Hi. Our customers who saw chips are still sticking wafers to dicing tape by hand, and they get bubbles, crooked wafers and mixed-up lots. I want us to build an automatic wafer tape mounter. It takes 200 mm wafers (SEMI M1, 0.725 thick, notched) face up from standard 25-slot cassettes (SEMI E1). It tapes each one into a steel film frame (SEMI G74: 250 opening, 296 outside, 276 across the flats, 1.2 thick) and delivers it face up, tape underneath, into 25-slot frame cassettes at 6.35 pitch. Tape comes 300 wide on 76.2 cores. It also has to read the wafer's mark and put a matching bar code label on the frame.

Targets: 60 wafers an hour, and half an hour without anyone touching it. Nothing may touch the patterned face more than 4 mm in from the edge. The wafer should sit within 0.3 mm and 1° in the frame. It stands in a clean room, and the chips don't like static. Floor space is 2.7 m wide by 1.6 m deep when shut, not counting lines at the back. Nothing may go above 2.5 m, even with covers open, and the floor takes 1,000 kg. They have 200 V single phase on a 15 A circuit and air at 0.5 MPa. Opening a cover or hitting the emergency stop has to stop the drives, but must not let go of a wafer.

We'd sell about 40 a year, and I'd like to build one for under €80,000. We have our own machining, sheet metal, welding and assembly. Around us are the usual subcontractors for casting, moulding, printing, extrusions, springs, grinding, heat treatment and coating, plus the automation catalogues.

# The design

**What the face rule does to the layout**

The wafer arrives face up and must leave face up with tape on its back. Taping from below would save turning it over, but the wafer would then hang by a 4 mm rim over sticky tape, and a lost vacuum would drop it. I tape from above instead. The wafer is turned face down, laid on a chuck, taped, and the finished mount is turned back. That costs two turning units.

The chuck is 206 across and bears the wafer only from radius 96.5 outwards, so it touches the outer 3.5 mm. Inside that is a cavity 3 deep. A suction groove 1.6 wide at radius 98.25 holds the rim: 2π × 98.25 × 1.6 × 0.06 MPa = 59 N.

The middle needs backing, or only the wafer's own stiffness would press it against the tape. I feed air under it at 1 kPa: π × 96.5² × 0.001 = 29 N, half of what the rim holds. The frame lies round the chuck on the same table, with its top level with the wafer's back.

**Two rows**

Half an hour at 60 an hour is 30 wafers, so one cassette of 25 is too few. I take two wafer cassettes, two places for frame cassettes and a stack of 100 frames.

In one row, the two frame cassette stages need 600 mm, the wafer cassettes with an aligner between them 714, four frames side by side 1,104 and the chassis sides 84. That makes 2,502 mm and leaves 198 of the 2.7 m for every gap, hand and jaw, and for reading and labelling. So I use two rows. The cassettes and the frame stack are in front, and frames travel along a line 770 mm behind the front. Reading and label printing go into a cabinet on the left end, on a stand of bought aluminium profile.

**Moving wafers and frames**

Two general robots, one for wafers and one for frames, would take a large share of €80,000. Most moves only go between two fixed ends, so air cylinders do them. Twelve steppers and four gear motors do the rest.

One fork serves both wafer cassettes, which stand 255 mm either side of the aligner. It has a 260 stroke and turns through 180° when empty. Between wafers there is 6.35 − 0.725 = 5.6 mm, and the fork's blade is 2.3 thick. It is milled from 6061 with vacuum channels 0.6 deep, closed by a glued 0.5 stainless cover.

The fork leaves the wafer 2 mm short of centre. A urethane wheel pushes it against two guides with 0.1 MPa on two 6 mm pistons, about 6 N. The turntable then turns it past an edge sensor to find the notch. A cranked arm turns the wafer over and carries it to the table.

Six lifts index the cassettes, the frame stack and the table. A cassette needs 24 × 6.35 = 152 mm, so all six get the same 180 mm ball-screw actuator, with risers of three lengths. The stack is the heaviest load to lift: 16 kg of frames and about 4 kg of stage, riser and slider, or 200 N. At 60 mm/s the stepper's 22 W gives 0.9 × 22 / 0.06 = 330 N. The drives hang under the deck, below the wafers.

**Sticking without bubbles**

A flat pad would meet the tape everywhere at once and trap air. I use a roller. The table stops 8 mm under the tape, and a silicone roller 50 across and 310 long presses the tape down along one moving line. Two 16 mm pistons at 0.15 MPa give 60 N, and I estimate 18 N more from weight. The roller's yoke rocks 1.5° each way, so both ends bear.

The table then rises the last 8 mm. A 26 mm disc blade of hardened 440C rolls round a 264 circle, 7 mm outside the frame's opening and 6 mm inside its flats. A spring lets the blade give 1.5 mm. Two rollers peel off the surplus, and a winder takes it up.

The tape unit overhangs from an upright 12 mm plate, so rolls slide on from the front. A second side plate would be stiffer but would block that. The guide rollers' axles are 16 mm steel, 377 long. The supply brake's 0.53 N m gives at most 14 N in the tape, at the radius of the core's bore, so the supply side's axle sees at most 28 N from it. It droops 28 × 377³ / (8 × 193,000 × 3,217) = 0.3 mm, which I accept. The winder can pull harder on the waste side, where the last roller stands on a sprung arm.

**Making 40 a year**

Castings would need patterns that 40 machines a year hardly repay. The chassis is welded from 40 × 40 × 3 steel tube, sawn and drilled. Covers are 2 mm steel, laser cut and folded, with relieved corners. The hoods' clear panes are 5 mm acrylic, bent warm. Most brackets and plates are milled 6061, with corner radii that ordinary cutters leave. Shafts and rollers are turned. Only the silicone sleeve needs a mould, because it has to bond round its core.

The deck is 20 mm aluminium, about 1.8 m² and 97 kg. The same plate in steel would weigh 282 kg and take my 850 kg estimate to 1,035, over the limit.

Repeats save set-ups: one spindle housing serves cutter and winder, and one yoke serves both roller units. Actuators, cylinders, guides, motors, bearings, valves, ejectors, sensors, readers, printer and switchgear are bought.

**Stopping without dropping**

Ten interlocks and two stop buttons work a two-channel relay. It cuts the drives and vents the cylinders. Vacuum and the turner's jaws are fed ahead of the vent valve, so they keep their grip. The lifts have brakes, and the cutter's and turner's lifting cylinders have rod locks.

**Order of assembly**

The chassis is welded and painted first. The deck slides in, and the lifts are hung under it. Wafer handling and table follow, then the reader stand, shuttle, pusher and labeller. After those come the frame stocker and carriers, the back plate with the turner, and the tape unit. The gear panel goes in next, then inner covers, fronts, sides, roof and hoods, and last the reader's cabinet. Cables and tubes are tested before the covers close, and positions are taught with dummy wafers.

**Check against the brief**

- Wafers, frames, cassettes, tape: met. The wafer stages take the H-bar of SEMI E1 cassettes, frames 276 wide get 25 slots 277.5 wide at 6.35 pitch, and 76.2 cores fit a 75.6 drum.
- 60 an hour: to be tested. Table, rollers and cutter need about 20 s of the 60, one after the other; I estimate 80 an hour overall.
- Half an hour alone: missed with the one frame cassette supplied, as 25 mounts last 19 minutes at 80 an hour. If the customer adds a second, 50 last 37 minutes. So we must supply that second one with every machine, and its cost counts towards the €80,000. The drawing still has only one frame cassette.
- Face contact: met only if the centring below proves true. It is 3.5 mm as drawn, and 3.5 + 0.3 + 0.1 = 3.9 of the 4 allowed with the wafer 0.3 off centre and 0.2 over size.
- 0.3 mm and 1°: to be tested. I expect 0.15 mm and 0.5°.
- Mark and label: provided for; reading reliability is to be tested.
- Static: to be tested. An ionising blower and a bar on the mounts' way are fitted.
- Clean room: not shown. Tape unit, cutter and hands work above the wafers. The customers must name their class, and particles must be counted against it.
- Floor space: met, 2.43 × 1.38 m of 2.7 × 1.6.
- Height: met, 2.11 m to the signal tower and 2.26 m with a hood open, of 2.5.
- Mass: 850 kg by estimate, to be weighed.
- Supply: mains met, 2 kW or 10 A of the 15; 24 V supply, heater, and monitor with printer draw 3 + 1.5 + 2 = 6.5 A. Air is to be tested: I reckon most cylinders' forces at the full 0.5 MPa, and filter, regulator and valves take some of that.
- Stop: missed as drawn. The drives stop, and vacuum and jaws stay on. But vented hands can sink up to 50 mm and the aligner up to 75, and the wafer's turnover arm can fall to its end stop. Before release, all these axes need locks that close when the air goes, and the stop must then be tested with wafers. The two panel windows and the stand's door have no interlock. No drive lies behind them, but the brief exempts no cover, so they need switches unless you agree otherwise. Losing the air supply itself also loses the vacuum and the jaws' grip, so both need an air tank behind a check valve, its size still to be worked out.
- €80,000: not costed; the parts list must be priced before release. Air cylinders, repeated pieces and almost no tooling serve it; about 400 kinds of piece work against it.

Two weak spots are in the chuck. The wafer's notch reaches radius 99 and the groove 99.05, so suction leaks a little there; the groove must be interrupted at the notch. The air cushion also bows an unloaded wafer up by roughly 1 mm, by the formula for a plate supported at its rim. Its pressure has to be set by trial, together with how well the middle sticks.

design.py (build123d, millimetres) builds the pieces and their assembly, and ends with product, the parts list, where each made piece names the folder of its shop programs. Its other words: bodies: what moves as one, the first standing still; joins: how the copies of a body hold; joints: a tree, each at 0 in the pose drawn; stops: copies that meet at the end of a range; loops: pins that close a linkage; couples: gears, screws, belts and cables; followers: pushed along until they touch; springs: their two ends; cables: drawn only; order: each copy with the way it comes from, and how far; show: about six seconds of the product at work; yearly: how many are made in a year; spec: the ratings, loads, sizes and flows of such a product; drives: what moves each axis; tools: tool points with their payload. Part 1 of 14:

FILE: design.py
"""Automatic wafer tape mounter for 200 mm wafers on film frames, with its reader cabinet.

Each module lists its sizes, then its pieces in the order of assembly, with their screws, joints and drives.
A piece that is used once is drawn about its module's datum; one that repeats, about its own origin.
"""
import math
from contextlib import contextmanager
from dataclasses import dataclass
from itertools import count

from build123d import *


# ---------------------------------------------------------------- main sizes
WIDTH, DEPTH, HEIGHT = 1900, 1280, 1575
SKIRT_Z, DOOR_TOP, SILL_Z = 80, 666, 975  # lower edge of the panels, top of the doors, sill under the hoods
SHEET, PANE, GAP = 2, 5, 3  # steel covers, plastic panes, seam between covers
TUBE, TUBE_WALL = 40, 3  # chassis tube
DECK_Z, DECK_T = 650, 20  # top of the plate that carries the mechanisms
WALL_Y, WALL_T = 985, 12  # front face of the plate that carries the tape unit
BAY_X = (757, 1545)  # seams between unloading bay, mounting bay and frame supply
LINE_Y = 770  # the line on which frames and tape travel
TABLE_X, TURNER_X, STOCK_X = 1150, 455, 1705  # mounting table, frame turner's column, frame stocker and locator
TURNER_REACH = 230  # from the turner's column to the middle of the frame
OUT_X = (TURNER_X - TURNER_REACH, 585)  # the two frame cassettes
OUT_Y, STOCK_Y, WAFER_Y = 188, 325, 175  # middles of frame cassettes, frame stack and wafer cassettes
LOCATOR_PLAY = 2  # a frame from the stack is set down so far short of the locator's pins
STACK = (STOCK_X - LOCATOR_PLAY, STOCK_Y - LOCATOR_PLAY)
WAFER_REACH = 255  # from the aligner to each wafer cassette
WAFER_X = (TABLE_X - WAFER_REACH, TABLE_X + WAFER_REACH)
FORK_Z, HAND_Z, TAPE_Z, OUT_Z = 945, 938, 1085, 856  # wafer on the fork, top of a frame at hand-over, tape, frame on the out-feed rails

# The work: wafer 200 and film frame 200 (SEMI M1, G74), tape on a 3 inch core
WAFER_D, WAFER_T = 200, 0.725
FRAME_BORE, FRAME_D, FRAME_FLATS, FRAME_T, FRAME_NOTCHES = 250, 296, 276, 1.2, (-60.4, 63.5)
SLOTS, SLOT_PITCH, FIRST_SLOT = 25, 6.35, 25.4
TAPE_W, TAPE_T, CORE_BORE = 300, 0.15, 76.2
AIR_MPA, JAW_MPA, ROLLER_MPA = 0.5, 0.4, 0.15  # supply, the turner's inner jaw, laminating roller
SEAT_FIT, JOURNAL_FIT, LEAD_IN = -0.02, 0.01, 0.5  # bores for bearings and dowels, shafts for bearings, chamfer that leads into a fit

# Materials and finishes
CREAM = ("steel DC01", "#e6e2cf paint")
CREAM_TUBE = ("mild steel S235", "#e6e2cf paint")
BLACK_SHEET = ("steel DC01", "#15161a paint")
ALU = ("aluminium 6061-T6", "aluminium")
BLACK_ALU = ("aluminium 6061-T6", "#17181c anodised aluminium")
HARD_ALU = ("aluminium 6061-T6", "#4a4c50 anodised aluminium")  # what touches the wafer
STAINLESS = ("stainless steel 304", "stainless steel")
ACETAL = ("acetal (POM)", "white plastic")
CLEAR = ("acrylic", "clear")
AMBER = ("acrylic", "#6b4706 clear")
SMOKED = ("acrylic", "#3a3026 clear")
BLACK, GREY, BEIGE = "black plastic", "#8f9094 plastic", "#d6d3c4 plastic"

UP, DOWN, LEFT, RIGHT, FRONT, BACK = (0, 0, 1), (0, 0, -1), (-1, 0, 0), (1, 0, 0), (0, -1, 0), (0, 1, 0)
ORIGIN, CUT = (0, 0, 0), Mode.SUBTRACT


# ---------------------------------------------------------------- features
def place(at=ORIGIN, z=UP, x=None):
    """A place whose z axis points along z, and whose x axis points along x."""
    return Location(Plane(at, x or (BACK if abs(Vector(z).X) > 0.9 else RIGHT), z))


def point(where, at=ORIGIN):
    return tuple(round(v, 4) for v in (where * Pos(*at)).position)


def heading(where, way):
    return tuple(round(v, 6) + 0 for v in (where * Pos(*way)).position - where.position)


def about(middle, size):
    return middle - size / 2, middle + size / 2


def span(start, size):
    return tuple(sorted((start, start + size)))


def grid(xs, ys, zs):
    xs, ys, zs = (v if hasattr(v, "__iter__") else (v,) for v in (xs, ys, zs))
    return [(x, y, z) for x in xs for y in ys for z in zs]


def outline(corners):
    """A face through corners (u, v) or (u, v, radius)."""
    ends = []
    for k, corner in enumerate(corners):
        here, radius = Vector(*corner[:2]), corner[2] if len(corner) > 2 else 0
        back, on = ((Vector(*c[:2]) - here).normalized() for c in (corners[k - 1], corners[(k + 1) % len(corners)]))
        half = math.acos(max(-1, min(1, back.dot(on)))) / 2
        leg = radius / math.tan(half)
        ends.append((here + back * leg, here + (back + on).normalized() * (radius / math.sin(half) - radius) if radius else None, here + on * leg))
    edges = []
    for (start, middle, end), following in zip(ends, ends[1:] + ends[:1]):
        if middle is not None:
            edges.append(Edge.make_three_point_arc(start, middle, end))
        if (following[0] - end).length > 1e-6:
            edges.append(Edge.make_line(end, following[0]))
    return Face(Wire(edges))


def prism(axis, along, corners, mode=Mode.ADD):
    """An outline extruded along an axis. Its corners are (y, z) for "x", (x, z) for "y", (x, y) for "z"."""
    plane, way = {"x": (Plane.YZ, RIGHT), "y": (Plane.XZ, BACK), "z": (Plane.XY, UP)}[axis]
    sketch = outline(corners).moved(Pos(Vector(way) * min(along)) * plane.location)
    extrude(sketch, abs(along[1] - along[0]), dir=way, mode=mode)


def block(xs, ys, zs, mode=Mode.ADD, r=0, axis="z"):
    """A block between limits; its edges along axis have the radius r."""
    along, us, vs = {"x": (xs, ys, zs), "y": (ys, xs, zs), "z": (zs, xs, ys)}[axis]
    prism(axis, along, [(us[0], vs[0], r), (us[1], vs[0], r), (us[1], vs[1], r), (us[0], vs[1], r)], mode)


def boss(d, length, at=ORIGIN, way=UP, mode=Mode.ADD):
    """Cylinders that start at one point, or at each of a list."""
    with Locations(*[place(p, way) for p in (at if isinstance(at, list) else [at])]):
        Cylinder(d / 2, length, align=(Align.CENTER, Align.CENTER, Align.MIN), mode=mode)


def bore(d, length, at=ORIGIN, way=UP):
    boss(d, length, at, way, CUT)


def gallery(d, length, at, way):
    """A drilled passage, with the drill's point."""
    turned([(0, 0), (d / 2, 0), (d / 2, length), (0, length + 0.3 * d)], at, way, CUT)


def turned(corners, at=ORIGIN, way=UP, mode=Mode.ADD):
    """A half section (radius, height) revolved about an axis."""
    revolve(outline(corners).moved(place(at, way) * Plane.XZ.location), Axis(at, way), mode=mode)


def hexagon(flats, length, at=ORIGIN, way=UP, mode=Mode.ADD):
    corners = [polar(flats / math.sqrt(3), 60 * k) for k in range(6)]
    extrude(outline(corners).moved(place(at, way)), length, dir=way, mode=mode)


def polar(radius, degrees):
    return radius * math.cos(math.radians(degrees)), radius * math.sin(math.radians(degrees))


def folded(axis, along, line, t=SHEET, r=None, mode=Mode.ADD):
    """Sheet bent along a line of corners; it lies to the left of the line, and its inside radius is r (or t)."""
    r, line = r or t, [Vector(*p) for p in line]
    ways = [(b - a).normalized() for a, b in zip(line, line[1:])]
    near, far = [], []
    for p, a, b in zip(line, ways[:1] + ways, ways + ways[-1:]):
        shift, turn = Vector(-a.Y - b.Y, a.X + b.X) * (t / (1 + a.dot(b))), a.cross(b).Z
        radii = (0, 0) if abs(turn) < 1e-6 else (r + t, r) if turn > 0 else (r, r + t)
        near.append((p.X, p.Y, radii[0]))
        far.append((p.X + shift.X, p.Y + shift.Y, radii[1]))
    prism(axis, along, near + far[::-1], mode)


def butting(start, end, t=SHEET):
    """Where a square-cut sheet stops on its slanted way from start to end, so that its inner edge meets an upright wall there."""
    way = (Vector(*end) - Vector(*start)).normalized()
    return tuple(Vector(*end) - way * abs(t * way.Y / way.X))[:2]


def pan(xs, zs, depth, y=0, sides="lrbt", t=SHEET):
    """A panel that faces the front, with flanges folded back at the left, right, bottom and top, and relieved corners."""
    (x0, x1), (z0, z1), edge = xs, zs, 2 * t + 0.5
    across = (x0 + edge * ("l" in sides), x1 - edge * ("r" in sides))
    high = (z0 + edge * ("b" in sides), z1 - edge * ("t" in sides))
    block(across, span(y, t), high)
    if "l" in sides:
        folded("z", high, [(x0, y + depth), (x0, y), (across[0], y)], t)
    if "r" in sides:
        folded("z", high, [(across[1], y), (x1, y), (x1, y + depth)], t)
    if "b" in sides:
        folded("x", across, [(y, high[0]), (y, z0), (y + depth, z0)], t)
    if "t" in sides:
        folded("x", across, [(y + depth, z1), (y, z1), (y, high[1])], t)


def bent_rod(d, line, radius):
    with BuildLine(mode=Mode.PRIVATE) as bent:
        FilletPolyline(*line, radius=radius)
    sweep(Face(Wire.make_circle(d / 2, Plane(line[0], z_dir=Vector(line[1]) - Vector(line[0])))), bent.wire())


def link(axis, along, start, end, width, mode=Mode.ADD):
    """A bar with rounded corners that reaches half its width past two points."""
    a, b = Vector(*start), Vector(*end)
    on = (b - a).normalized() * (width / 2)
    across = Vector(-on.Y, on.X)
    prism(axis, along, [(p.X, p.Y, width / 3) for p in (a - on - across, b + on - across, b + on + across, a - on + across)], mode)


def band(axis, along, wheels, t):
    """A web that runs from the first wheel to the last, round those between: (u, v, radius), negative for a wheel on its right."""
    sides = []
    for shift in (-t / 2, t / 2):
        runs = []
        for (u0, v0, r0), (u1, v1, r1) in zip(wheels, wheels[1:]):
            r0, r1 = (r + math.copysign(t / 2, r) + shift for r in (r0, r1))
            slope = math.atan2(v1 - v0, u1 - u0) - math.asin((r1 - r0) / math.hypot(u1 - u0, v1 - v0))
            runs.append((Vector(math.sin(slope), -math.cos(slope)), Vector(u0, v0), r0, Vector(u1, v1), r1))
        corners = [(runs[0][1] + runs[0][0] * runs[0][2], 0)]
        corners += [(a[3] + (a[0] + b[0]) * (a[4] / (1 + a[0].dot(b[0]))), abs(a[4])) for a, b in zip(runs, runs[1:])]
        corners.append((runs[-1][3] + runs[-1][0] * runs[-1][4], 0))
        sides.append([(p.X, p.Y, r) for p, r in corners])
    prism(axis, along, sides[0] + sides[1][::-1])


def square_tube(length):
    block(about(0, TUBE), about(0, TUBE), (0, length), r=TUBE_WALL + 1)
    block(about(0, TUBE - 2 * TUBE_WALL), about(0, TUBE - 2 * TUBE_WALL), (0, length), CUT, r=1)


# ---------------------------------------------------------------- the list of pieces, screws and axes
@dataclass
class Piece:
    make: object
    entry: dict
    places: list


@dataclass
class Screw:
    copy: str
    d: int
    length: int
    where: Location
    through: list
    into: str
    sunk: float
    grip: float
    hole: float = 0


PIECES, PLACES, SCREWS, CUTOUTS, ORDER = {}, {}, [], [], []
BODIES, JOINS, JOINTS, STOPS, LOOPS, COUPLES, FOLLOWERS, SPRINGS, DRIVES, CABLES = {"frame": []}, [], [], [], [], [], [], [], [], []
PITCH = {2: 0.4, 3: 0.5, 4: 0.7, 5: 0.8, 6: 1, 8: 1.25, 10: 1.5, 12: 1.75, 16: 2, 22: 1}
CAP, BUTTON, FLUSH, GRUB = "ISO4762", "ISO7380", "ISO10642", "ISO4026"
SCREW_NAMES = {CAP: "Cap", BUTTON: "Button", FLUSH: "Countersunk", GRUB: "Set"}
CLEARANCE = {2: 2.4, 3: 3.4, 4: 4.5, 5: 5.5, 6: 6.6, 8: 9}
CAP_HEADS = {2: (3.8, 1.5), 3: (5.5, 2.5), 4: (7, 3), 5: (8.5, 4), 6: (10, 5), 8: (13, 6)}  # diameter, key


def listed(name, entry):
    def enter(make):
        PIECES[name] = Piece(make, entry, [])
        return make
    return enter


def made(name, stuff, **more):
    return listed(name, {"folder": name.lower().replace(" ", "_"), "material": stuff[0], "finish": stuff[1], **more})


def bought(name, what, finish, grams, **more):
    return listed(name, {"bought": what, "finish": finish, "grams": grams, **more})


def copy_of(name, where=Location(), on="frame"):
    PIECES[name].places.append(where)
    copy = f"{name}-{len(PIECES[name].places)}"
    PLACES[copy] = where
    BODIES.setdefault(on, []).append(copy)
    return copy


def put(name, where=Location(), on="frame", way=UP, travel=40):
    """One more copy on a body, and its step of the assembly; it comes from way, in its own axes."""
    copy = copy_of(name, where, on)
    ORDER.append({"put": [copy], "from": heading(where, way), "travel": travel})
    return copy


def put_unit(where, way, *parts, travel=40):
    """The parts of a bought unit, each (name, body) or (name, body, shift), put in as one."""
    copies = [copy_of(name, where * (shift[0] if shift else Location()), on) for name, on, *shift in parts]
    ORDER.append({"put": copies, "from": heading(where, way), "travel": travel})
    return copies


def join(how, first, *others):
    JOINS.extend([first, other, how] for other in others)
    return first


def make_screw(kind, d, length):
    with BuildPart() as p:
        tip = [(0, -length), (d / 2, -length)]
        if kind == CAP:
            head, key = CAP_HEADS[d]
            turned([*tip, (d / 2, 0), (head / 2, 0), (head / 2, 0.9 * d), (0.45 * head, d), (0, d)])
            hexagon(key, 0.55 * d, (0, 0, d), DOWN, CUT)
        elif kind == BUTTON:
            turned([*tip, (d / 2, 0), (0.95 * d, 0), (0.95 * d, 0.1 * d), (0.65 * d, 0.55 * d, 0.5 * d), (0, 0.55 * d)])
            hexagon(0.62 * d, 0.35 * d, (0, 0, 0.55 * d), DOWN, CUT)
        elif kind == GRUB:
            turned([*tip, (d / 2, 0), (0, 0)])
            hexagon(0.5 * d, 0.5 * d, ORIGIN, DOWN, CUT)
        else:
            turned([*tip, (d / 2, -0.62 * d), (1.12 * d, 0), (0, 0)])
            hexagon(0.62 * d, 0.44 * d, ORIGIN, DOWN, CUT)
    return p.part


def screws(kind, d, length, heads, way, *copies, where=Location(), sunk=0, grip=0, hole=0, travel=None, path=None):
    """Screws whose heads bear at the points given and whose shanks point along way: through the copies, into the last.
    sunk: depth of the counterbore; grip: from the head to a bought unit's tapped hole; hole: a wide clearance hole, for screws that lie far apart;
    path: their way out, if it isn't straight."""
    name = f"{SCREW_NAMES[kind]} screw M{d}x{length}"
    if name not in PIECES:
        listed(name, {"bought": f"{kind} M{d}x{length}", "finish": "stainless steel"})(lambda: make_screw(kind, d, length))
    on = body_of(copies[-1])
    places = [where * place(at, -Vector(way)) for at in heads]
    new = [Screw(copy_of(name, at, on), d, length, at, copies[:-1], copies[-1], sunk, grip, hole) for at in places]
    SCREWS.extend(new)
    way_in = {"path": path} if path else {"from": heading(places[0], UP), "travel": travel or length + sunk + 2}
    ORDER.append({"put": [s.copy for s in new], **way_in})


def threaded_in(copy, d, length, at, way, into):
    """A copy's own male thread, which starts at a point of it, goes into a tapped hole."""
    SCREWS.append(Screw(copy, d, length, PLACES[copy] * place(at, -Vector(way)), (), into, 0, 0))
    return copy


def thread(d, start, end):
    return {"male": True, "d": d, "pitch": PITCH[d], "from": start, "to": end}


@contextmanager
def built_aside(name, way, travel=60):
    """What is put together within is a sub-assembly, which then goes in from way, or along a list of moves."""
    first = len(ORDER)
    yield
    way_in = {"path": way} if isinstance(way, list) else {"from": way, "travel": travel}
    ORDER[first:] = [{"group": name, "steps": ORDER[first:]}, {"put": [f"@{name}"], **way_in}]


def body_of(copy):
    return next(body for body, held in BODIES.items() if copy in held)


def stud(d, length):
    """Half section of a turned thread below z = 0, with its chamfer and its relief."""
    pitch, root = PITCH[d], d / 2 - 0.8 * PITCH[d]
    return [(0, -length), (root, -length), (d / 2, 0.8 * pitch - length), (d / 2, -2 * pitch), (root, -2 * pitch), (root, 0)]


def stud_thread(d, length):
    return [thread(d, (0, 0, -2 * PITCH[d]), (0, 0, -length))]


def tommy_hole(across):
    """A cross hole for the bar that screws a round piece home."""
    bore(5, across, (0, -across / 2, 12), BACK)


def bearing_seat(number, at=ORIGIN, way=UP, depth=None):
    r = (BEARINGS[number][1] + SEAT_FIT) / 2
    depth = depth or BEARINGS[number][2]
    turned([(0, 0), (r + LEAD_IN, 0), (r, LEAD_IN), (r, depth), (0, depth)], at, way, CUT)


def holes_of(name):
    """The screws in any copy of a piece: (screw, its place in the piece, whether it threads into the piece)."""
    found = {}
    for s in sorted(SCREWS, key=lambda s: -s.length):
        for copy in (*s.through, s.into):
            if copy.rpartition("-")[0] == name:
                at = PLACES[copy].inverse() * s.where
                found.setdefault((tuple(round(v, 1) + 0 for v in at.position), heading(at, UP)), (s, at, copy == s.into))
    return list(found.values())


def tapped_depth(s):
    return s.length + 2 * PITCH[s.d]


def screw_holes(name):
    """Drills, counterbores, countersinks and taps a piece for its screws, and cuts the openings of what is set into it."""
    tools = [Solid.extrude(face, (0, 0, -9)).moved(PLACES[copy].inverse() * where * Pos(0, 0, 0.5)) for copy, where, face in CUTOUTS if copy.rpartition("-")[0] == name]
    for s, at, tapped in holes_of(name):
        down = Plane(at * Rot(180, 0, 0))
        d, depth = (s.d, tapped_depth(s)) if tapped else (s.hole or CLEARANCE[s.d], s.length)
        skin = PITCH[s.d] + 0.3 * s.d + 0.9  # a tapped hole goes right through where the drill's point would leave only a skin
        if tapped and "folder" in PIECES[name].entry and [solid().is_inside(point(at, (0, 0, -depth - z))) for z in (-0.01, skin)] == [True, False]:
            depth += skin
        above = s.sunk + 0.02 if s.copy.startswith("Set") else 0.02
        tools.append(Solid.make_cylinder(d / 2, depth + above, down.offset(-above)))
        if s.through and s.through[0].rpartition("-")[0] == name and not tapped:
            if s.sunk:
                tools.append(Solid.make_cylinder(CAP_HEADS[s.d][0] / 2 + 0.5, s.sunk, Plane(at)))
            if s.copy.startswith("Countersunk"):
                tools.append(Solid.make_cone(1.12 * s.d, s.d / 2, 0.62 * s.d, down))
    if tools:
        add(tools, mode=CUT)


def joint(name, kind, on, where, axis, travel=None, at=ORIGIN, **more):
    """A joint that moves the body of the same name."""
    JOINTS.append({"name": name, "type": kind, "on": on, "moves": name, "at": point(where, at), "axis": heading(where, axis),
                   **({"range": list(travel)} if travel else {}), **more})


def only_after(name, pose):
    """The controller moves this axis only when others stand so."""
    next(j for j in JOINTS if j["name"] == name)["after"] = pose


def stop(name, at, *between):
    STOPS.append({"joint": name, "at": at, "between": list(between)})


def drive(name, by, rated, speed, peak=None, brake=False):
    DRIVES.append({"joint": name, "by": list(by), "rated": round(rated, 2), "peak": round(peak or rated, 2), "speed": speed, "brake": brake})


def thrust(bore_d, pistons=1, mpa=AIR_MPA):
    return round(mpa * pistons * math.pi * bore_d ** 2 / 4)


def cable(d, finish, *through):
    """A cable or hose through points of the frame, or (body, point), or (body, point, direction)."""
    CABLES.append({"d": d, "finish": finish, "through": [[p[0], *map(list, p[1:])] if isinstance(p[0], str) else ["frame", list(p)] for p in through]})


def copies(name):
    shape = PIECES[name].make()
    return [where * shape for where in PIECES[name].places]


# ================================================================ bought units that several modules use
BEARINGS = {"6801": (12, 21, 5, 6), "6004": (20, 42, 12, 69)}  # bore, outside, width, grams


def make_bearing_ring(number, inner):
    d, outside, width, _ = BEARINGS[number]
    race = d + 0.32 * (outside - d)
    with BuildPart() as p:
        boss(race if inner else outside, width)
        bore(d if inner else race + 0.1, width)
        floor, (low, high) = race / 2 - 0.5 - 0.03 * inner, about(width / 2, width / 3 + 0.06 * inner)
        turned([(floor, low), (race / 2 + 1, low), (race / 2 + 1, high), (floor, high)], mode=CUT if inner else Mode.ADD)  # the balls in their track
    return p.part


for number in BEARINGS:
    for ring in ("inner", "outer"):
        listed(f"Bearing {number} {ring} ring", {"bought": f"BEARING {number}"})(lambda n=number, r=ring: make_bearing_ring(n, r == "inner"))


def bearing(number, where, outer_on, inner_on, way=UP):
    return put_unit(where, way, (f"Bearing {number} outer ring", outer_on), (f"Bearing {number} inner ring", inner_on))


@dataclass
class Motor:
    """A motor or rotary actuator: its face is z = 0, and its shaft points up."""
    what: str
    finish: str
    grams: int
    flange: float
    flange_t: float
    body_d: float
    length: float
    pilot: float
    bolts: float
    screw: int
    shaft: float
    shaft_l: float


MOTORS = {
    "Stepper": Motor("hollow-shaft stepper motor NEMA 23 with sealed rear port, 24 V 2 A, 0.9 N m", "aluminium", 700, 56.4, 5, 54, 56, 38.1, 47.14, 4, 8, 22),
    "Gear motor": Motor("brushless gear motor 60 mm with encoder, 24 V 30 W, 15:1, 200 rpm, 1.2 N m", "#26272b paint", 1100, 60, 32, 60, 107, 24, 49.5, 4, 8, 30),
    "Vane actuator": Motor("pneumatic rotary actuator size 20, 180 deg, 0.7 N m", "aluminium", 160, 42, 6, 42, 30, 14, 30, 3, 6, 22),
    "Large vane actuator": Motor("pneumatic rotary actuator size 40, 180 deg, 3.5 N m", "#1b1d24 paint", 620, 64, 8, 63, 40, 25, 48, 5, 10, 30),
}
SHAFT_BORE, VANE_PORTS = 3, (-135, -45)


def make_motor_case(name):
    m = MOTORS[name]
    with BuildPart() as p:
        block(about(0, m.flange), about(0, m.flange), (-m.flange_t, 0), r=4)
        turned([(0, -m.length), (m.body_d / 2 - 0.2, -m.length, 2), (m.body_d / 2 - 0.2, -m.flange_t), (0, -m.flange_t)])
        boss(m.pilot, 1.6)
        bore(m.shaft + 0.06, 14, (0, 0, -12))
        if "hollow" in m.what:
            bore(SHAFT_BORE, m.length, ORIGIN, DOWN)
        if "gear" in m.what:  # seam of the encoder's cover, and the grommet of the leads
            turned([(m.body_d / 2, 42 - m.length), (m.body_d / 2 - 1, 43 - m.length), (m.body_d / 2, 44 - m.length)], mode=CUT)
            bore(11, 4, (-m.body_d / 2, 0, 22 - m.length), RIGHT)
        for angle in VANE_PORTS * ("pneumatic" in m.what):  # speed controllers
            boss(8, 10, (*polar(m.body_d / 2 - 4, angle), 12 - m.length), (*polar(1, angle), 0))
        screw_holes(f"{name} case")
    return p.part


def make_motor_shaft(name):
    m = MOTORS[name]
    with BuildPart() as p:
        boss(m.shaft, m.shaft_l + 12, (0, 0, -12))
        if "hollow" in m.what:
            bore(SHAFT_BORE, m.shaft_l + 12, (0, 0, -12))
    return p.part


for name, m in MOTORS.items():
    shaft_grams = round(0.006 * m.shaft ** 2 * (m.shaft_l + 12))
    bought(f"{name} case", m.what, m.finish, m.grams - shaft_grams)(lambda n=name: make_motor_case(n))
    bought(f"{name} shaft", m.what, "steel", shaft_grams)(lambda n=name: make_motor_shaft(n))


def motor(name, where, on, turns, mount, wall):
    """Puts a motor on the back of a wall. Its pilot locates it. Two screws hold it: M4 through its flange, the others through the wall."""
    m = MOTORS[name]
    case, shaft = put_unit(where, DOWN, (f"{name} case", on), (f"{name} shaft", turns), travel=m.shaft_l + 4)
    corners = about(0, m.bolts)
    if m.screw == 4:
        length, grip = {5: (10, 5), 32: (30, 22)}[m.flange_t]
        screws(CAP, 4, length, [(c, c, -grip) for c in corners], UP, case, mount, where=where, sunk=m.flange_t - grip)
    else:
        length, grip = {3: (10, 5), 5: (16, 9)}[m.screw]
        screws(CAP, m.screw, length, [(c, c, grip) for c in corners], DOWN, mount, case, where=where, sunk=wall - grip, grip=grip)
    return case, shaft


# Profile rail, size 15, with its holes at the standard pitch: it lies along x on z = 0
RAIL, RAIL_PITCH, GUIDE_H, GUIDE_W, GUIDE_L, GUIDE_BOLTS = 15, 60, 28, 34, 48, about(0, 26)


def rail_holes(length):
    gaps = (length - 20) // RAIL_PITCH
    return [length / 2 + (k - gaps / 2) * RAIL_PITCH for k in range(gaps + 1)]


def make_rail(length):
    with BuildPart() as p:
        block((0, length), about(0, RAIL), (0, RAIL))
        for side in (-1, 1):
            block((0, length), span(side * RAIL / 2, -side * 2), (7, 11), CUT)
        bore(CLEARANCE[4], RAIL, grid(rail_holes(length), 0, 0))
        bore(8, 6, grid(rail_holes(length), 0, RAIL), DOWN)
    return p.part


GUIDE = "linear ball guide size 15, rail cut to length"


@bought("Guide block", GUIDE, "steel", 170)
def make_guide_block():
    with BuildPart() as p:
        block(about(0, GUIDE_L), about(0, GUIDE_W), (4, GUIDE_H))
        block(about(0, GUIDE_L), about(0, RAIL + 0.06), (4, RAIL + 0.03), CUT)
        for side in (-1, 1):
            block(about(0, GUIDE_L), span(side * (RAIL / 2 - 1.97), side * 3), (7.03, 10.97))
        screw_holes("Guide block")
    return p.part


def linear_guide(length, where, on, base, *blocks):
    """A rail screwed to its base, with a block for each (body, x)."""
    if f"Rail {length}" not in PIECES:
        bought(f"Rail {length}", GUIDE, "steel", round(1.5 * length))(lambda: make_rail(length))
    rail, *runners = put_unit(where, UP, (f"Rail {length}", on), *[("Guide block", body, Pos(x, 0, 0)) for body, x in blocks])
    holes = rail_holes(length)
    number = min(3, max(2, len(holes) // 2))
    used = [holes[round(k * (len(holes) - 1) / (number - 1))] for k in range(number)]
    covered = [h for h in used if any(abs(x - h) < GUIDE_L / 2 + 4 for _, x in blocks)]
    screws(CAP, 4, 16, grid([h for h in used if h not in covered], 0, 9), DOWN, rail, base, where=where, sunk=6)
    if covered:
        screws(CAP, 4, 16, grid(covered, 0, 9), DOWN, rail, base, where=where, sunk=6)
        ORDER[-1]["aside"] = {runner: heading(where, (math.copysign(60, length / 2 - x), 0, 0)) for runner, (_, x) in zip(runners, blocks)}
    return rail, *runners


@dataclass
class Slide:
    """A twin-piston air slide table: it lies on z = 0 from x = 0, and its table goes out along x."""
    bore: int
    stroke: int
    length: int
    width: int
    height: int
    screw: int
    lock: bool = False  # a spring clamps the rods unless air frees them
    bare: bool = False  # a twin-rod cylinder: it has an end plate but no table, and is screwed down through its body


SLIDES = {"Short slide": Slide(6, 10, 36, 22, 16, 3), "Press slide": Slide(16, 10, 48, 50, 30, 4),
          "Hand slide": Slide(12, 50, 86, 42, 24, 4, bare=True), "Aligner slide": Slide(12, 75, 112, 36, 24, 4),
          "Cutter slide": Slide(25, 95, 150, 70, 45, 4, lock=True)}
SLIDE_TABLE_T, SLIDE_EAR, LOCK_L, LOCK_PORT = 6, 9, 20, (-10, -37, 20)
BARE_CAP, BARE_SCREWS = 13, (25, 65)
ROD_LOCK = " and spring-applied rod lock"


def slide_ports(s):
    """The two speed controllers on a slide's side: their diameter, and the place and length of each."""
    top = s.height - SLIDE_TABLE_T
    d = min(8, top - 4.5)
    return d, [((x, -s.width / 2, (top + 4) / 2), n * d) for n, x in ((1, 16), (2, s.length - 8))]


def make_slide_case(name):
    s = SLIDES[name]
    top = s.height - SLIDE_TABLE_T
    with BuildPart() as p:
        if s.bare:
            block((-BARE_CAP, s.length), about(0, s.width), (0, s.height), r=1, axis="x")
            for y in about(0, s.width - 9):  # grooves for the end sensors
                block((-BARE_CAP, s.length), about(y, 3), span(s.height, -3), CUT)
        else:
            block((0, s.length), about(0, s.width), (0, top - 0.05))
            block((0, s.length), about(0, s.width + 2 * SLIDE_EAR), (0, 4))
        if s.lock:
            block((-LOCK_L, 0), about(0, s.width - 16), (4, top - 4), r=3, axis="x")
            boss(8, 10, LOCK_PORT, BACK)
        d, ports = slide_ports(s)
        for at, length in ports:
            boss(d, length, at, FRONT)
        bore(s.bore, s.stroke + 5, grid(8, about(0, s.width / 2), top / 2), RIGHT)
        bore(s.bore / 2 + 0.06, s.length, grid(8, about(0, s.width / 2), top / 2), RIGHT)
        screw_holes(f"{name} case")
    return p.part


def make_slide_table(name):
    s = SLIDES[name]
    top = s.height - SLIDE_TABLE_T
    with BuildPart() as p:
        block((s.length + 0.5, s.length + 8), about(0, s.width), (1, s.height))
        if not s.bare:
            block((0, s.length + 8), about(0, s.width), (top, s.height))
        boss(s.bore / 2, s.length - 6, grid(8, about(0, s.width / 2), top / 2), RIGHT)
        boss(s.bore - 0.06, 5, grid(8, about(0, s.width / 2), top / 2), RIGHT)
        screw_holes(f"{name} table")
    return p.part


for name, s in SLIDES.items():
    what, grams = f"{'twin-rod air' if s.bare else 'air slide table'} cylinder, twin bore {s.bore}, stroke {s.stroke}, with end sensors{ROD_LOCK * s.lock}", s.length * s.width * s.height * 0.004
    bought(f"{name} case", what, "aluminium", round(0.65 * grams))(lambda n=name: make_slide_case(n))
    bought(f"{name} table", what, "steel", round(0.35 * grams))(lambda n=name: make_slide_table(n))


def air_slide(kind, name, where, on, base, out=0, mpa=AIR_MPA, way=UP, on_sheet=False):
    """An air slide on its base, drawn so far out. Gives its table."""
    s = SLIDES[kind]
    case, table = put_unit(where, way, (f"{kind} case", on), (f"{kind} table", name, Pos(out, 0, 0)))
    ears = [(x, y, 4) for x, y in zip((6, s.length - 6), about(0, s.width + SLIDE_EAR))]
    if s.bare:
        screws(CAP, s.screw, 30, grid(BARE_SCREWS, 0, s.height - 4), DOWN, case, base, where=where, sunk=4)
    elif on_sheet:
        screws(BUTTON, s.screw, 6, ears, DOWN, case, base, where=where, path=[heading(where, (0, 0, 14)), heading(where, (100, 0, 0))])
    else:
        screws(CAP, s.screw, 10, ears, DOWN, case, base, where=where)
    joint(name, "slide", on, where, RIGHT, (-out, s.stroke - out), (s.length / 2, s.width / 4, (s.height - SLIDE_TABLE_T) / 2))
    for end in (-out, s.stroke - out):
        stop(name, end, table, case)
    drive(name, (case, table), thrust(s.bore, 2, mpa), 200, brake=s.lock)
    return table


def on_slide_end(copy, table, thick, across=False):
    """Screws a piece to the end plate of an air slide."""
    s = SLIDES[table.rpartition(" ")[0]]
    grip = thick if thick <= 5 else 3
    spots = grid(s.length + 8 + grip, about(0, s.width - 10), s.height - 4) if across else grid(s.length + 8 + grip, 0, (6, s.height - 5))
    screws(CAP, s.screw, 10, spots, LEFT, copy, table, where=PLACES[table], sunk=thick - grip, grip=grip)


def on_guide(copy, runner, thick, light=False):
    """Screws a piece to a guide block or to a rodless cylinder's slider; a light one, under 150 N, takes the screws of one diagonal."""
    heads = [at for at in grid(GUIDE_BOLTS, GUIDE_BOLTS, GUIDE_H + 5) if at[0] == at[1] or not light]
    screws(CAP, 4, 10, heads, DOWN, copy, runner, where=PLACES[runner], sunk=thick - 5, grip=5)


# Magnetically coupled rodless cylinder, bore 16: it lies along x on z = 0, and its slider is as high as a guide block
RODLESS_SLIDER, RODLESS_END, RODLESS_TUBE = 36, 10, 17


def make_rodless_tube(stroke, guided):
    ends = (-RODLESS_SLIDER / 2, stroke + RODLESS_SLIDER / 2)
    with BuildPart() as p:
        boss(RODLESS_TUBE, ends[1] - ends[0], (ends[0], 0, 13), RIGHT)
        block(span(ends[0], -RODLESS_END), about(0, 28), (0, 26))
        block(span(ends[1], RODLESS_END), about(0, 28), (0, 26))
        boss(8, 10, grid(about(stroke / 2, stroke + RODLESS_SLIDER + RODLESS_END), 14, 13), BACK)  # speed controllers
        for x, way in ((ends[0] - RODLESS_END, RIGHT), (ends[1] + RODLESS_END, LEFT)):  # for mounting by the ends
            bore(4, 4, [(x, 9, 19), (x, -9, 7)], way)
        if guided:
            block(ends, about(0, 28), (0, 1.95))
        screw_holes(f"Rodless cylinder {stroke}")
    return p.part


RODLESS = "rodless air cylinder, bore 16, plain or on its guide, with shock absorbers and end sensors"


@bought("Rodless slider", RODLESS, "aluminium", 75)
def make_rodless_slider():
    with BuildPart() as p:
        block(about(0, RODLESS_SLIDER), about(0, GUIDE_W), (2, GUIDE_H))
        bore(RODLESS_TUBE + 0.06, RODLESS_SLIDER, (-RODLESS_SLIDER / 2, 0, 13), RIGHT)
        screw_holes("Rodless slider")
    return p.part


def rodless_axis(name, stroke, where, on, base, guided=False, stopped_at=None, way=UP):
    """A rodless cylinder on its base, drawn at the start of its stroke. Gives its slider."""
    bought(f"Rodless cylinder {stroke}", RODLESS, "stainless steel", 80 + stroke // 2)(lambda: make_rodless_tube(stroke, guided))
    tube, slider = put_unit(where, way, (f"Rodless cylinder {stroke}", on), ("Rodless slider", name))
    screws(CAP, 4, 30, grid(about(stroke / 2, stroke + RODLESS_SLIDER + RODLESS_END), 0, 23), DOWN, tube, base, where=where, sunk=3)
    joint(name, "slide", on, where, RIGHT, (0, stopped_at or stroke), (0, 0, 13))
    for end in [0] if stopped_at else [0, stroke]:
        stop(name, end, slider, tube)
    drive(name, (tube, slider), thrust(16), 400)
    return slider


# Flat rodless cylinder whose profile is the rail of a ball guide; it bears the 2.5 N m of an overhanging hand
GUIDED = "rodless air cylinder, bore 16, with recirculating ball guide for 12 N m about each axis, shock absorbers and end sensors"
GUIDED_SLIDER, GUIDED_W, GUIDED_PROFILE = (-62, RODLESS_SLIDER / 2), 46, (32, 20)


def guided_profile(along, play=0):
    (half, top), track = (GUIDED_PROFILE[0] / 2 + play, GUIDED_PROFILE[1] + play), 12
    side = [(half, 0), (half, track - 3), (half - 3, track), (half, track + 3), (half, top)]
    prism("x", along, side + [(-y, z) for y, z in side[::-1]], CUT if play else Mode.ADD)


def guided_caps(stroke):
    return GUIDED_SLIDER[0] - RODLESS_END / 2, stroke + GUIDED_SLIDER[1] + RODLESS_END / 2


def make_guided_cylinder(stroke):
    with BuildPart() as p:
        guided_profile(guided_caps(stroke))
        for x in guided_caps(stroke):
            block(about(x, RODLESS_END), about(0, GUIDED_PROFILE[0]), (0, 26))
            boss(8, 8, (x, GUIDED_PROFILE[0] / 2, 13), BACK)  # speed controller
        screw_holes(f"Rodless cylinder {stroke}")
    return p.part


@bought("Guided slider", GUIDED, "steel", 260)
def make_guided_slider():
    with BuildPart() as p:
        block(GUIDED_SLIDER, about(0, GUIDED_W), (6, GUIDE_H))
        guided_profile(GUIDED_SLIDER, 0.03)
        screw_holes("Guided slider")
    return p.part


def guided_axis(name, stroke, where, base):
    """A guided cylinder on its base, drawn at the start of its stroke. Gives its slider."""
    bought(f"Rodless cylinder {stroke}", GUIDED, "aluminium", 100 + round(1.4 * stroke))(lambda: make_guided_cylinder(stroke))
    profile, slider = put_unit(where, UP, (f"Rodless cylinder {stroke}", "frame"), ("Guided slider", name))
    screws(CAP, 4, 30, grid(guided_caps(stroke), 0, 23), DOWN, profile, base, where=where, sunk=3, hole=5)
    joint(name, "slide", "frame", where, RIGHT, (0, stroke), (0, 0, 13))
    for end in (0, stroke):
        stop(name, end, slider, profile)
    drive(name, (profile, slider), thrust(16), 400)
    return slider


@dataclass
class Ram:
    """A round air cylinder on a foot: the face of its head is z = 0, the rod points up, and the foot stands on y = -height."""
    bore: int
    outside: int
    stroke: int
    length: int
    rod: int
    rod_out: float
    height: int
    ports: tuple  # the sides of the speed controllers at cap and head
    stage: int = 0  # stroke of a second piston behind the first, which gives a third position; such a cylinder has a rod lock in its head


RAMS = {"Turner cylinder": Ram(25, 30, 120, 234, 10, 20, 48, (BACK, LEFT), 64), "Carrier cylinder": Ram(32, 36, 465, 525, 12, 34, 50, (BACK, BACK)),
        "Dancer cylinder": Ram(20, 26, 25, 190, 10, 35, 35, (RIGHT, LEFT))}
RAM_HEAD, RAM_PISTON, RAM_WALL = 25, 8, 5


def stage_ports(r):
    """Height and side of the port between the two pistons, and of the rod lock's."""
    return (-RAM_HEAD - r.stroke - RAM_PISTON, LEFT), (-RAM_HEAD / 2, RIGHT)


def make_ram_barrel(name):
    r = RAMS[name]
    top = r.outside / 2 + 2
    with BuildPart() as p:
        prism("x", about(0, r.outside + 4), [(top, 0), (top, -RAM_HEAD), (-r.height, -RAM_HEAD), (-r.height, 18), (6 - r.height, 18), (6 - r.height, 0)])
        turned([(0, -r.length), (r.outside / 2 + 1, -r.length, 1), (r.outside / 2 + 1, 16 - r.length), (r.outside / 2, 16 - r.length), (r.outside / 2, -RAM_HEAD), (0, -RAM_HEAD)])
        if name == "Carrier cylinder":
            hexagon(r.outside + 2.5, 22, (0, 0, -r.length))  # end cap
        for z, way in zip((8 - r.length, -RAM_HEAD / 2), r.ports):  # speed controllers
            boss(10, r.outside / 2 + 20, (0, 0, z), way)
        if r.stage:
            wall = -RAM_HEAD - r.stroke - RAM_PISTON
            for z, way in stage_ports(r):
                boss(8, r.outside / 2 + 14, (0, 0, z), way)
            bore(r.rod + 0.06, RAM_WALL, (0, 0, wall), DOWN)
            bore(r.bore, r.stage + RAM_PISTON, (0, 0, wall - RAM_WALL), DOWN)
        bore(r.bore, r.stroke + RAM_PISTON, (0, 0, -RAM_HEAD), DOWN)
        bore(r.rod + 0.06, RAM_HEAD, ORIGIN, DOWN)
        screw_holes(f"{name} barrel")
    return p.part


def make_ram_rod(name):
    r = RAMS[name]
    with BuildPart() as p:
        boss(r.rod, r.rod_out + RAM_HEAD + r.stroke, (0, 0, r.rod_out), DOWN)
        boss(r.bore - 0.06, RAM_PISTON, (0, 0, -RAM_HEAD - r.stroke), DOWN)
        boss(8, 10, (0, 0, r.rod_out))
    return p.part


def make_stage_piston(name):
    r = RAMS[name]
    tip = -RAM_HEAD - r.stroke - RAM_PISTON
    with BuildPart() as p:
        boss(r.rod, RAM_WALL + r.stage, (0, 0, tip), DOWN)
        boss(r.bore - 0.06, RAM_PISTON, (0, 0, tip - RAM_WALL - r.stage), DOWN)
    return p.part


for name, r in RAMS.items():
    what = f"round air cylinder, bore {r.bore}, stroke {r.stroke}, with foot and sensors"
    if r.stage:
        what = f"three-position air cylinder, bore {r.bore}, strokes {r.stage} and {r.stroke}, with foot, sensors{ROD_LOCK}"
        bought(f"{name} stage piston", what, "chrome", 55)(lambda n=name: make_stage_piston(n))
    bought(f"{name} barrel", what, "stainless steel", round(0.05 * r.outside * r.length))(lambda n=name: make_ram_barrel(n))
    bought(f"{name} rod", what, "chrome", round(0.0062 * r.rod ** 2 * (r.rod_out + RAM_HEAD + r.stroke)),
           threads=[thread(8, (0, 0, r.rod_out), (0, 0, r.rod_out + 10))] * (name != "Dancer cylinder"))(lambda n=name: make_ram_rod(n))


def ram_axis(kind, name, where, base, out=0):
    """A round cylinder on its base, drawn so far out. Gives its rod."""
    r = RAMS[kind]
    staged = [(f"{kind} stage piston", f"{name} stage", Pos(0, 0, r.stage))] if r.stage else []
    barrel, rod, *second = put_unit(where, BACK, (f"{kind} barrel", "frame"), (f"{kind} rod", name, Pos(0, 0, out)), *staged)
    screws(CAP, 5, 16, grid(about(0, r.outside - 6), 6 - r.height, 10), FRONT, barrel, base, where=where)
    joint(name, "slide", "frame", where, UP, (-out, r.stroke - out), (0, 0, -RAM_HEAD / 2))
    for end in (-out, r.stroke - out):
        stop(name, end, rod, barrel)
    drive(name, (barrel, rod), thrust(r.bore) - thrust(r.rod), 300, brake=bool(r.stage))
    for piston in second:
        joint(f"{name} stage", "slide", "frame", where, UP, (-r.stage, 0), (0, 0, RAM_PISTON + r.stage - r.length))
        for end in (-r.stage, 0):
            stop(f"{name} stage", end, piston, barrel)
        drive(f"{name} stage", (barrel, piston), thrust(r.bore), 300)
    return rod


DOWEL_D, DOWEL_L, FITTING_H = 5, 24, 12


@listed("Dowel", {"bought": f"ISO2338 {DOWEL_D}x{DOWEL_L}"})
def make_dowel():
    r = DOWEL_D / 2
    with BuildPart() as p:
        turned([(0, 0), (r - 0.5, 0), (r, 0.5), (r, DOWEL_L - 0.5), (r - 0.5, DOWEL_L), (0, DOWEL_L)])
    return p.part


@bought("Tube fitting", "push-in fitting M5 with gasket, for tube 4", "nickel", 3, threads=[thread(5, ORIGIN, (0, 0, -3.5))])
def make_tube_fitting():
    with BuildPart() as p:
        boss(5, 3.5, ORIGIN, DOWN)
        hexagon(8, 5)
        boss(7.5, FITTING_H)
        bore(2.5, FITTING_H + 3.5, (0, 0, -3.5))
    return p.part


def tube_fitting(into, at, way):
    """A fitting in a tapped port at a point of a copy; the tube leaves along way."""
    return threaded_in(put("Tube fitting", PLACES[into] * place(at, way), body_of(into), travel=8), 5, 3.5, ORIGIN, DOWN, into)


@bought("Photo sensor", "diffuse photoelectric sensor, red, 24 V", "#3a1214 plastic", 6)
def make_photo_sensor():
    return plate_piece("Photo sensor", about(0, 16), about(0, 32), (0, 12), 2)


SENSORS = {}


def photo_sensor(name, where, *base):
    SENSORS[name] = put("Photo sensor", where, travel=15)
    screws(CAP, 3, 16, [(0, 11, 10)], DOWN, SENSORS[name], *base, where=where, sunk=2)


DETENT_SPRING = {"wire": 0.8, "outer": 7, "active_coils": 20, "free_length": 28, "fitted_length": 36}  # of the reader's detent, and of the blade arm, where it gives 9 N at the edge


@made("Detent spring", STAINLESS)
def make_detent_spring():
    return spacer_piece(DETENT_SPRING["outer"], DETENT_SPRING["outer"] - 2 * DETENT_SPRING["wire"], DETENT_SPRING["fitted_length"])


@bought("Spring post", "grooved spring anchor post M4 x 16", "stainless steel", 2, threads=[thread(4, (0, 0, -2), (0, 0, -16))])
def make_spring_post():
    with BuildPart() as p:
        turned([(0, -16), (2, -16), (2, -0.6), (1.3, -0.6), (1.3, 0.6), (2, 0.6), (2, 4), (0, 4)])
        block(about(0, 0.8), about(0, 4), (3, 4), CUT)
    return p.part


def spring_post(where, out, base, way=UP):
    """A post whose groove stands so far out of its base."""
    return threaded_in(put("Spring post", where, body_of(base), way, 24), 4, 16 - out, (0, 0, -out), DOWN, base)


def make_pillar(length):
    with BuildPart() as p:
        hexagon(14, length)
        boss(6, 8, ORIGIN, DOWN)
        screw_holes(f"Pillar {length}")
    return p.part


def pillars(length, feet, base, on="frame"):
    """Hexagon pillars, screwed into their base."""
    name = f"Pillar {length}"
    if name not in PIECES:
        bought(name, f"aluminium hexagon pillar 14 x {length}, M6 male and M5 female", "aluminium", round(0.46 * length),
               threads=[thread(6, ORIGIN, (0, 0, -8))])(lambda: make_pillar(length))
    return [threaded_in(put(name, Pos(*at), on), 6, 8, ORIGIN, DOWN, base) for at in feet]


def on_pillars(copy, posts, top, thick, kind=FLUSH):
    for post in posts:
        x, y, _ = point(PLACES[post])
        screws(kind, 5, 12 if thick < 6 else 20, [(x, y, top)], DOWN, copy, post, grip=thick)


# Toothed belt T5, 10 wide, on pulleys of 16 teeth
PULLEY_D, PULLEY_FLANGE, BELT_W, BELT_T, PULLEY_HUB = 24.6, 28, 10, 1.2, 7


def make_pulley(bore_d, name):
    r, flange, top = PULLEY_D / 2, PULLEY_FLANGE / 2, BELT_W + 1
    with BuildPart() as p:
        turned([(bore_d / 2, -PULLEY_HUB), (9, -PULLEY_HUB), (9, -1), (flange, -1), (flange, 0), (r, 0), (r, top), (flange, top), (flange, top + 1), (bore_d / 2, top + 1)])
        screw_holes(name)
    return p.part


bought("Drive pulley", "toothed pulley T5, 16 teeth, bore 8", "aluminium", 18)(lambda: make_pulley(MOTORS["Gear motor"].shaft, "Drive pulley"))
bought("Idler pulley", "toothed idler T5, 16 teeth, with bearing, bore 8", "aluminium", 22)(lambda: make_pulley(8.04, "Idler pulley"))


def make_shoulder_screw(length):
    with BuildPart() as p:
        turned([(0, -8), (3, -8), (3, 0), (4, 0), (4, length), (6.5, length), (6.5, length + 5), (0, length + 5)])
        hexagon(4, 3, (0, 0, length + 5), DOWN, CUT)
    return p.part


def shoulder_screw(length, where, on, into):
    """A pivot of 8 mm that stands on a face."""
    name = f"Shoulder screw 8x{length}"
    if name not in PIECES:
        bought(name, f"shoulder screw ISO 7379, 8 x {length}, M6", "stainless steel", round(6 + 0.39 * length),
               threads=[thread(6, ORIGIN, (0, 0, -8))])(lambda: make_shoulder_screw(length))
    return threaded_in(put(name, where, on, travel=length + 10), 6, 8, ORIGIN, DOWN, into)


BELT_CENTRES, LONG_BELT_CENTRES, PULLEY_TRAVEL = 320, 510, 16 * 5
BELT_BACK, BELT_CLAMP_W, BELT_SCREW = PULLEY_D / 2 + BELT_T, 20, 14.5  # from the pulleys' axes to the belt's back; across the clamp, and to its screw

def make_toothed_belt(centres):
    with BuildPart() as p:
        with BuildSketch(Plane.XY.offset(0.5)):
            with Locations((centres / 2, 0)):
                SlotCenterToCenter(centres, PULLEY_D + 2 * BELT_T)
                SlotCenterToCenter(centres, PULLEY_D, mode=CUT)
        extrude(amount=BELT_W)
    return p.part


@bought("Belt plate", "toothed clamp plate for belt T5, 10 wide", "aluminium", 3)
def make_belt_plate():
    low, heel = -BELT_T - 3, BELT_CLAMP_W - 2
    with BuildPart() as p:
        prism("x", about(0, 18), [(low, 0.5), (-BELT_T, 0.5), (-BELT_T, heel), (0, heel), (0, BELT_CLAMP_W), (low, BELT_CLAMP_W)])
        screw_holes("Belt plate")
    return p.part


def pulley_screw(pulley):
    screws(GRUB, 5, 6, [(0, -MOTORS["Gear motor"].shaft / 2 - 6, -3.6)], BACK, pulley, where=PLACES[pulley])


def belt_drive(name, where, pulley, idler, clamp, by, sense, centres=BELT_CENTRES):
    """The belt from the pulley at where to the idler along x; sense is 1 if its +y run goes towards the pulley as the slide goes out."""
    length = 2 * centres + PULLEY_TRAVEL
    if f"Toothed belt {length}" not in PIECES:
        bought(f"Toothed belt {length}", f"toothed belt T5, 10 wide, {length} long", "#a9772f rubber", length // 64, material="rubber PU")(lambda: make_toothed_belt(centres))
    belt = copy_of(f"Toothed belt {length}", where)
    ORDER.append({"put": [belt], "in_place": "wound"})
    joint(f"{name} pulley", "hinge", "frame", where, UP)
    joint(f"{name} idler", "hinge", "frame", where, UP, at=(centres, 0, 0))
    COUPLES.append({"follows": f"{name} pulley", "drive": name, "ratio": sense * 360 / PULLEY_TRAVEL, "between": [pulley, clamp], "belt": belt})
    COUPLES.append({"follows": f"{name} idler", "drive": f"{name} pulley", "between": [idler, pulley], "belt": belt})
    rated, peak = (35, 60) if by[0].startswith("Stepper") else (90, 150)
    drive(name, by, rated, 265, peak)


def clamp_belt(where, carrier, way=FRONT, along=0):
    """Squeezes the belt against a carrier's face, which is y = 0 of where; the belt runs along x. along: how far off plate and screw come in, where they lie under a roof."""
    plate = put("Belt plate", where, body_of(carrier), way, 8 if way == FRONT else BELT_CLAMP_W)
    if along:
        ORDER[-1] = {"put": [plate], "path": [heading(where, (0, -8, 0)), heading(where, (along, 0, 0))]}
    screws(CAP, 3, 10, [(0, -BELT_T - 3, BELT_SCREW)], BACK, plate, carrier, where=where, path=along and [heading(where, (0, -12, 0)), heading(where, (along, 0, 0))])


STOP_SCREW_Z, STOP_SCREW_NOSE, STOP_BLOCK_T = 20, 16.5, 12


@made("Stop block", BLACK_ALU)
def make_stop_block():
    with BuildPart() as p:
        prism("x", (-STOP_BLOCK_T, 0), [(-22, 0), (22, 0), (22, 20), (8, 20, 2.2), (8, 27, 2), (-8, 27, 2), (-8, 20, 2.2), (-22, 20)])
        screw_holes("Stop block")
    return p.part


@bought("Stop screw", "stop screw M6 x 38 with urethane damper and flanged lock nut", "stainless steel", 9, threads=[thread(6, (0, 0, 0), (0, 0, -STOP_BLOCK_T))])
def make_stop_screw():
    tip = -STOP_BLOCK_T - STOP_SCREW_NOSE
    with BuildPart() as p:
        turned([(0, tip), (2.5, tip, 0.5), (2.5, tip + 4), (3, tip + 4), (3, 9), (2.5, 9.5), (0, 9.5)])
        boss(14, 1.2)
        hexagon(10, 6)
        hexagon(3, 3, (0, 0, 9.5), DOWN, CUT)
    return p.part


def stop_block(where, base):
    copy = put("Stop block", where)
    screws(CAP, 4, 30, grid(-STOP_BLOCK_T / 2, about(0, 30), 20), DOWN, copy, base, where=where)
    return copy


# ================================================================ ball-screw actuators
# Each runs along x on a base at z = 0, with its motor before x = 0.
SCREW_D, SCREW_LEAD, SCREW_EFFICIENCY = 12, 5, 0.9
SADDLE_L, SADDLE_MID, SADDLE_H, ACTUATOR_W = 50, 23, 62, 60
STEPPER_TORQUE, STEPPER_WATTS = 0.45, 22  # of the 48 W that it draws, the stepper gives 22 at its shaft, so its torque falls above 470 rpm
STARTING_THRUST = round(1000 * SCREW_EFFICIENCY * 2 * math.pi * STEPPER_TORQUE / SCREW_LEAD)


def running_thrust(speed):
    """330 N at 60 mm/s, 198 N at 100, 99 N at 200."""
    return min(STARTING_THRUST, round(1000 * SCREW_EFFICIENCY * STEPPER_WATTS / speed))


def make_actuator_case(name, length, motor_l):
    across = about(SADDLE_MID, ACTUATOR_W)
    with BuildPart() as p:
        block((-40, length + 20), across, (0, 48), r=3, axis="x")
        block((0, length), about(SADDLE_MID, 40), (8, 48), CUT)
        block((0, length), across, (30, 48), CUT)
        boss(SCREW_D, length, (0, SADDLE_MID, 28), RIGHT)
        block((-40 - motor_l, -40), about(SADDLE_MID, 56), (1, 57), r=6, axis="x")
        screw_holes(name)
    return p.part


def make_actuator_slider():
    with BuildPart() as p:
        block(about(0, SADDLE_L), about(SADDLE_MID, 39.94), (8.03, SADDLE_H))
        block(about(0, SADDLE_L), about(SADDLE_MID, 66), (49, SADDLE_H))
        bore(SCREW_D + 0.06, SADDLE_L, (-SADDLE_L / 2, SADDLE_MID, 28), RIGHT)
        screw_holes("Actuator slider")
    return p.part


ACTUATOR = f"electric actuator, ball screw {SCREW_D} x {SCREW_LEAD}, home and limit sensors, stepper 24 V 2 A, with brake where it lifts"
bought("Actuator slider", ACTUATOR, "steel", 700)(make_actuator_slider)


def actuator_axis(name, at, travel, speed, base, hangs=False):
    """An actuator that lies on its base, or hangs under it by its far end and has a brake. Gives its slider."""
    stroke = travel[1] - travel[0]
    case, length = f"Actuator {stroke} case", stroke + SADDLE_L
    if case not in PIECES:
        bought(case, ACTUATOR, "blackened steel", 1700 + 6 * length)(lambda: make_actuator_case(case, length, 92 if hangs else 56))
    where = at * Pos(travel[0] - SADDLE_L / 2, 0, 0)
    by = put_unit(where, LEFT if hangs else UP, (case, "frame"), ("Actuator slider", name, where.inverse() * at))
    if hangs:
        screws(CAP, 6, 20, grid(length + 32, about(SADDLE_MID, 40), 24), LEFT, base, by[0], where=where, sunk=8, grip=12)
    else:
        screws(CAP, 6, 20, [(-20, SADDLE_MID - 20, 10), (length + 10, SADDLE_MID + 20, 10)], DOWN, by[0], base, where=where, sunk=38)
    joint(name, "slide", "frame", at, RIGHT, travel, (0, SADDLE_MID, 28))
    for end in travel:
        stop(name, end, *by)
    drive(name, by, running_thrust(speed), speed, STARTING_THRUST, hangs)
    return by[1]


def on_saddle(copy, saddle, at, thick, overhung=False):
    """Screws a piece of that thickness to an actuator's slider; one that overhangs takes a third screw."""
    bolts = [(x, SADDLE_MID + 3) for x in about(0, 29)] + [(0, SADDLE_MID - 26)] * overhung
    screws(CAP, 5, 16, [(x, y, SADDLE_H + 6) for x, y in bolts], DOWN, copy, saddle, where=at, sunk=thick - 6, grip=6)


# ================================================================ bought fittings of covers and panels
def lump(size, at=ORIGIN, way=1, mode=Mode.ADD):
    """A cylinder (diameter, length) or a block (width, height, length) that goes up or down from a point."""
    if len(size) == 2:
        boss(*size, at, (0, 0, way), mode)
    else:
        block(about(at[0], size[0]), about(at[1], size[1]), span(at[2], way * size[2]), mode, r=min(*size[:2], 12) / 8)


BARREL, BARB = 22, 0.5  # devices for a 22 mm hole have a ring nut; the others snap in


def make_device(face, case, raised, sunken, grip):
    with BuildPart() as p:
        lump(face)
        lump(case, way=-1)
        if case[0] != BARREL:
            half = case[0] / 2 + 0.1 + BARB
            prism("y", about(0, min(8, min(case[:-1]) / 4)), [(-half, -grip), (half, -grip), (half - 1, -grip - 3), (1 - half, -grip - 3)])
        for size, x, y in sunken:
            lump(size, (x, y, face[-1]), -1, CUT)
        for size, x, y in raised:
            lump(size, (x, y, face[-1]))
    return p.part


DEVICES = {}


def device(name, what, finish, face, case, raised=(), sunken=(), density=1.2, grip=SHEET + 1):
    """A unit for a panel as thick as grip: its face stands on z = 0, its case lies behind."""
    DEVICES[name] = case, grip
    volume = sum(math.prod(s) if len(s) == 3 else 0.785 * s[0] ** 2 * s[1] for s in (face, case))
    threads = [thread(BARREL, ORIGIN, (0, 0, -case[-1]))] * (case[0] == BARREL)
    bought(name, what if threads else f"{what}, snap-in", finish, round(volume * density / 1000, 1), threads=threads)(lambda: make_device(face, case, raised, sunken, grip))


@bought("Ring nut", "ring nut M22 x 1", BLACK, 2, threads=[{**thread(BARREL, ORIGIN, (0, 0, -5)), "male": False}])
def make_ring_nut():
    with BuildPart() as p:
        hexagon(27, 5, ORIGIN, DOWN)
        bore(BARREL, 5, ORIGIN, DOWN)
    return p.part


FITTED = {}  # the devices of each panel


def set_in(name, where, *panels, on="frame", cap=None, cap_on=None):
    case, grip = DEVICES[name]
    for panel in panels:
        width = case[0] + (0.2 if panel == panels[-1] else 1.8)  # a legend plate clears the barbs
        CUTOUTS.append((panel, where, Face(Wire.make_circle(width / 2)) if len(case) == 2 else RectangleRounded(width, case[1] + 0.2, 1.6).face()))
    parts = put_unit(where, UP, (name, on), *([(cap, cap_on or on)] if cap else []), travel=case[-1] + 5)
    if case[0] == BARREL:
        put("Ring nut", where * Pos(0, 0, -grip), on, DOWN, case[-1])
    else:
        join("snap", parts[0], panels[-1])
    FITTED.setdefault(panels[-1].rpartition("-")[0], []).append(parts[0])
    return parts


def row(size, pitch, count, y=0):
    return [(size, (k - (count - 1) / 2) * pitch, y) for k in range(count)]
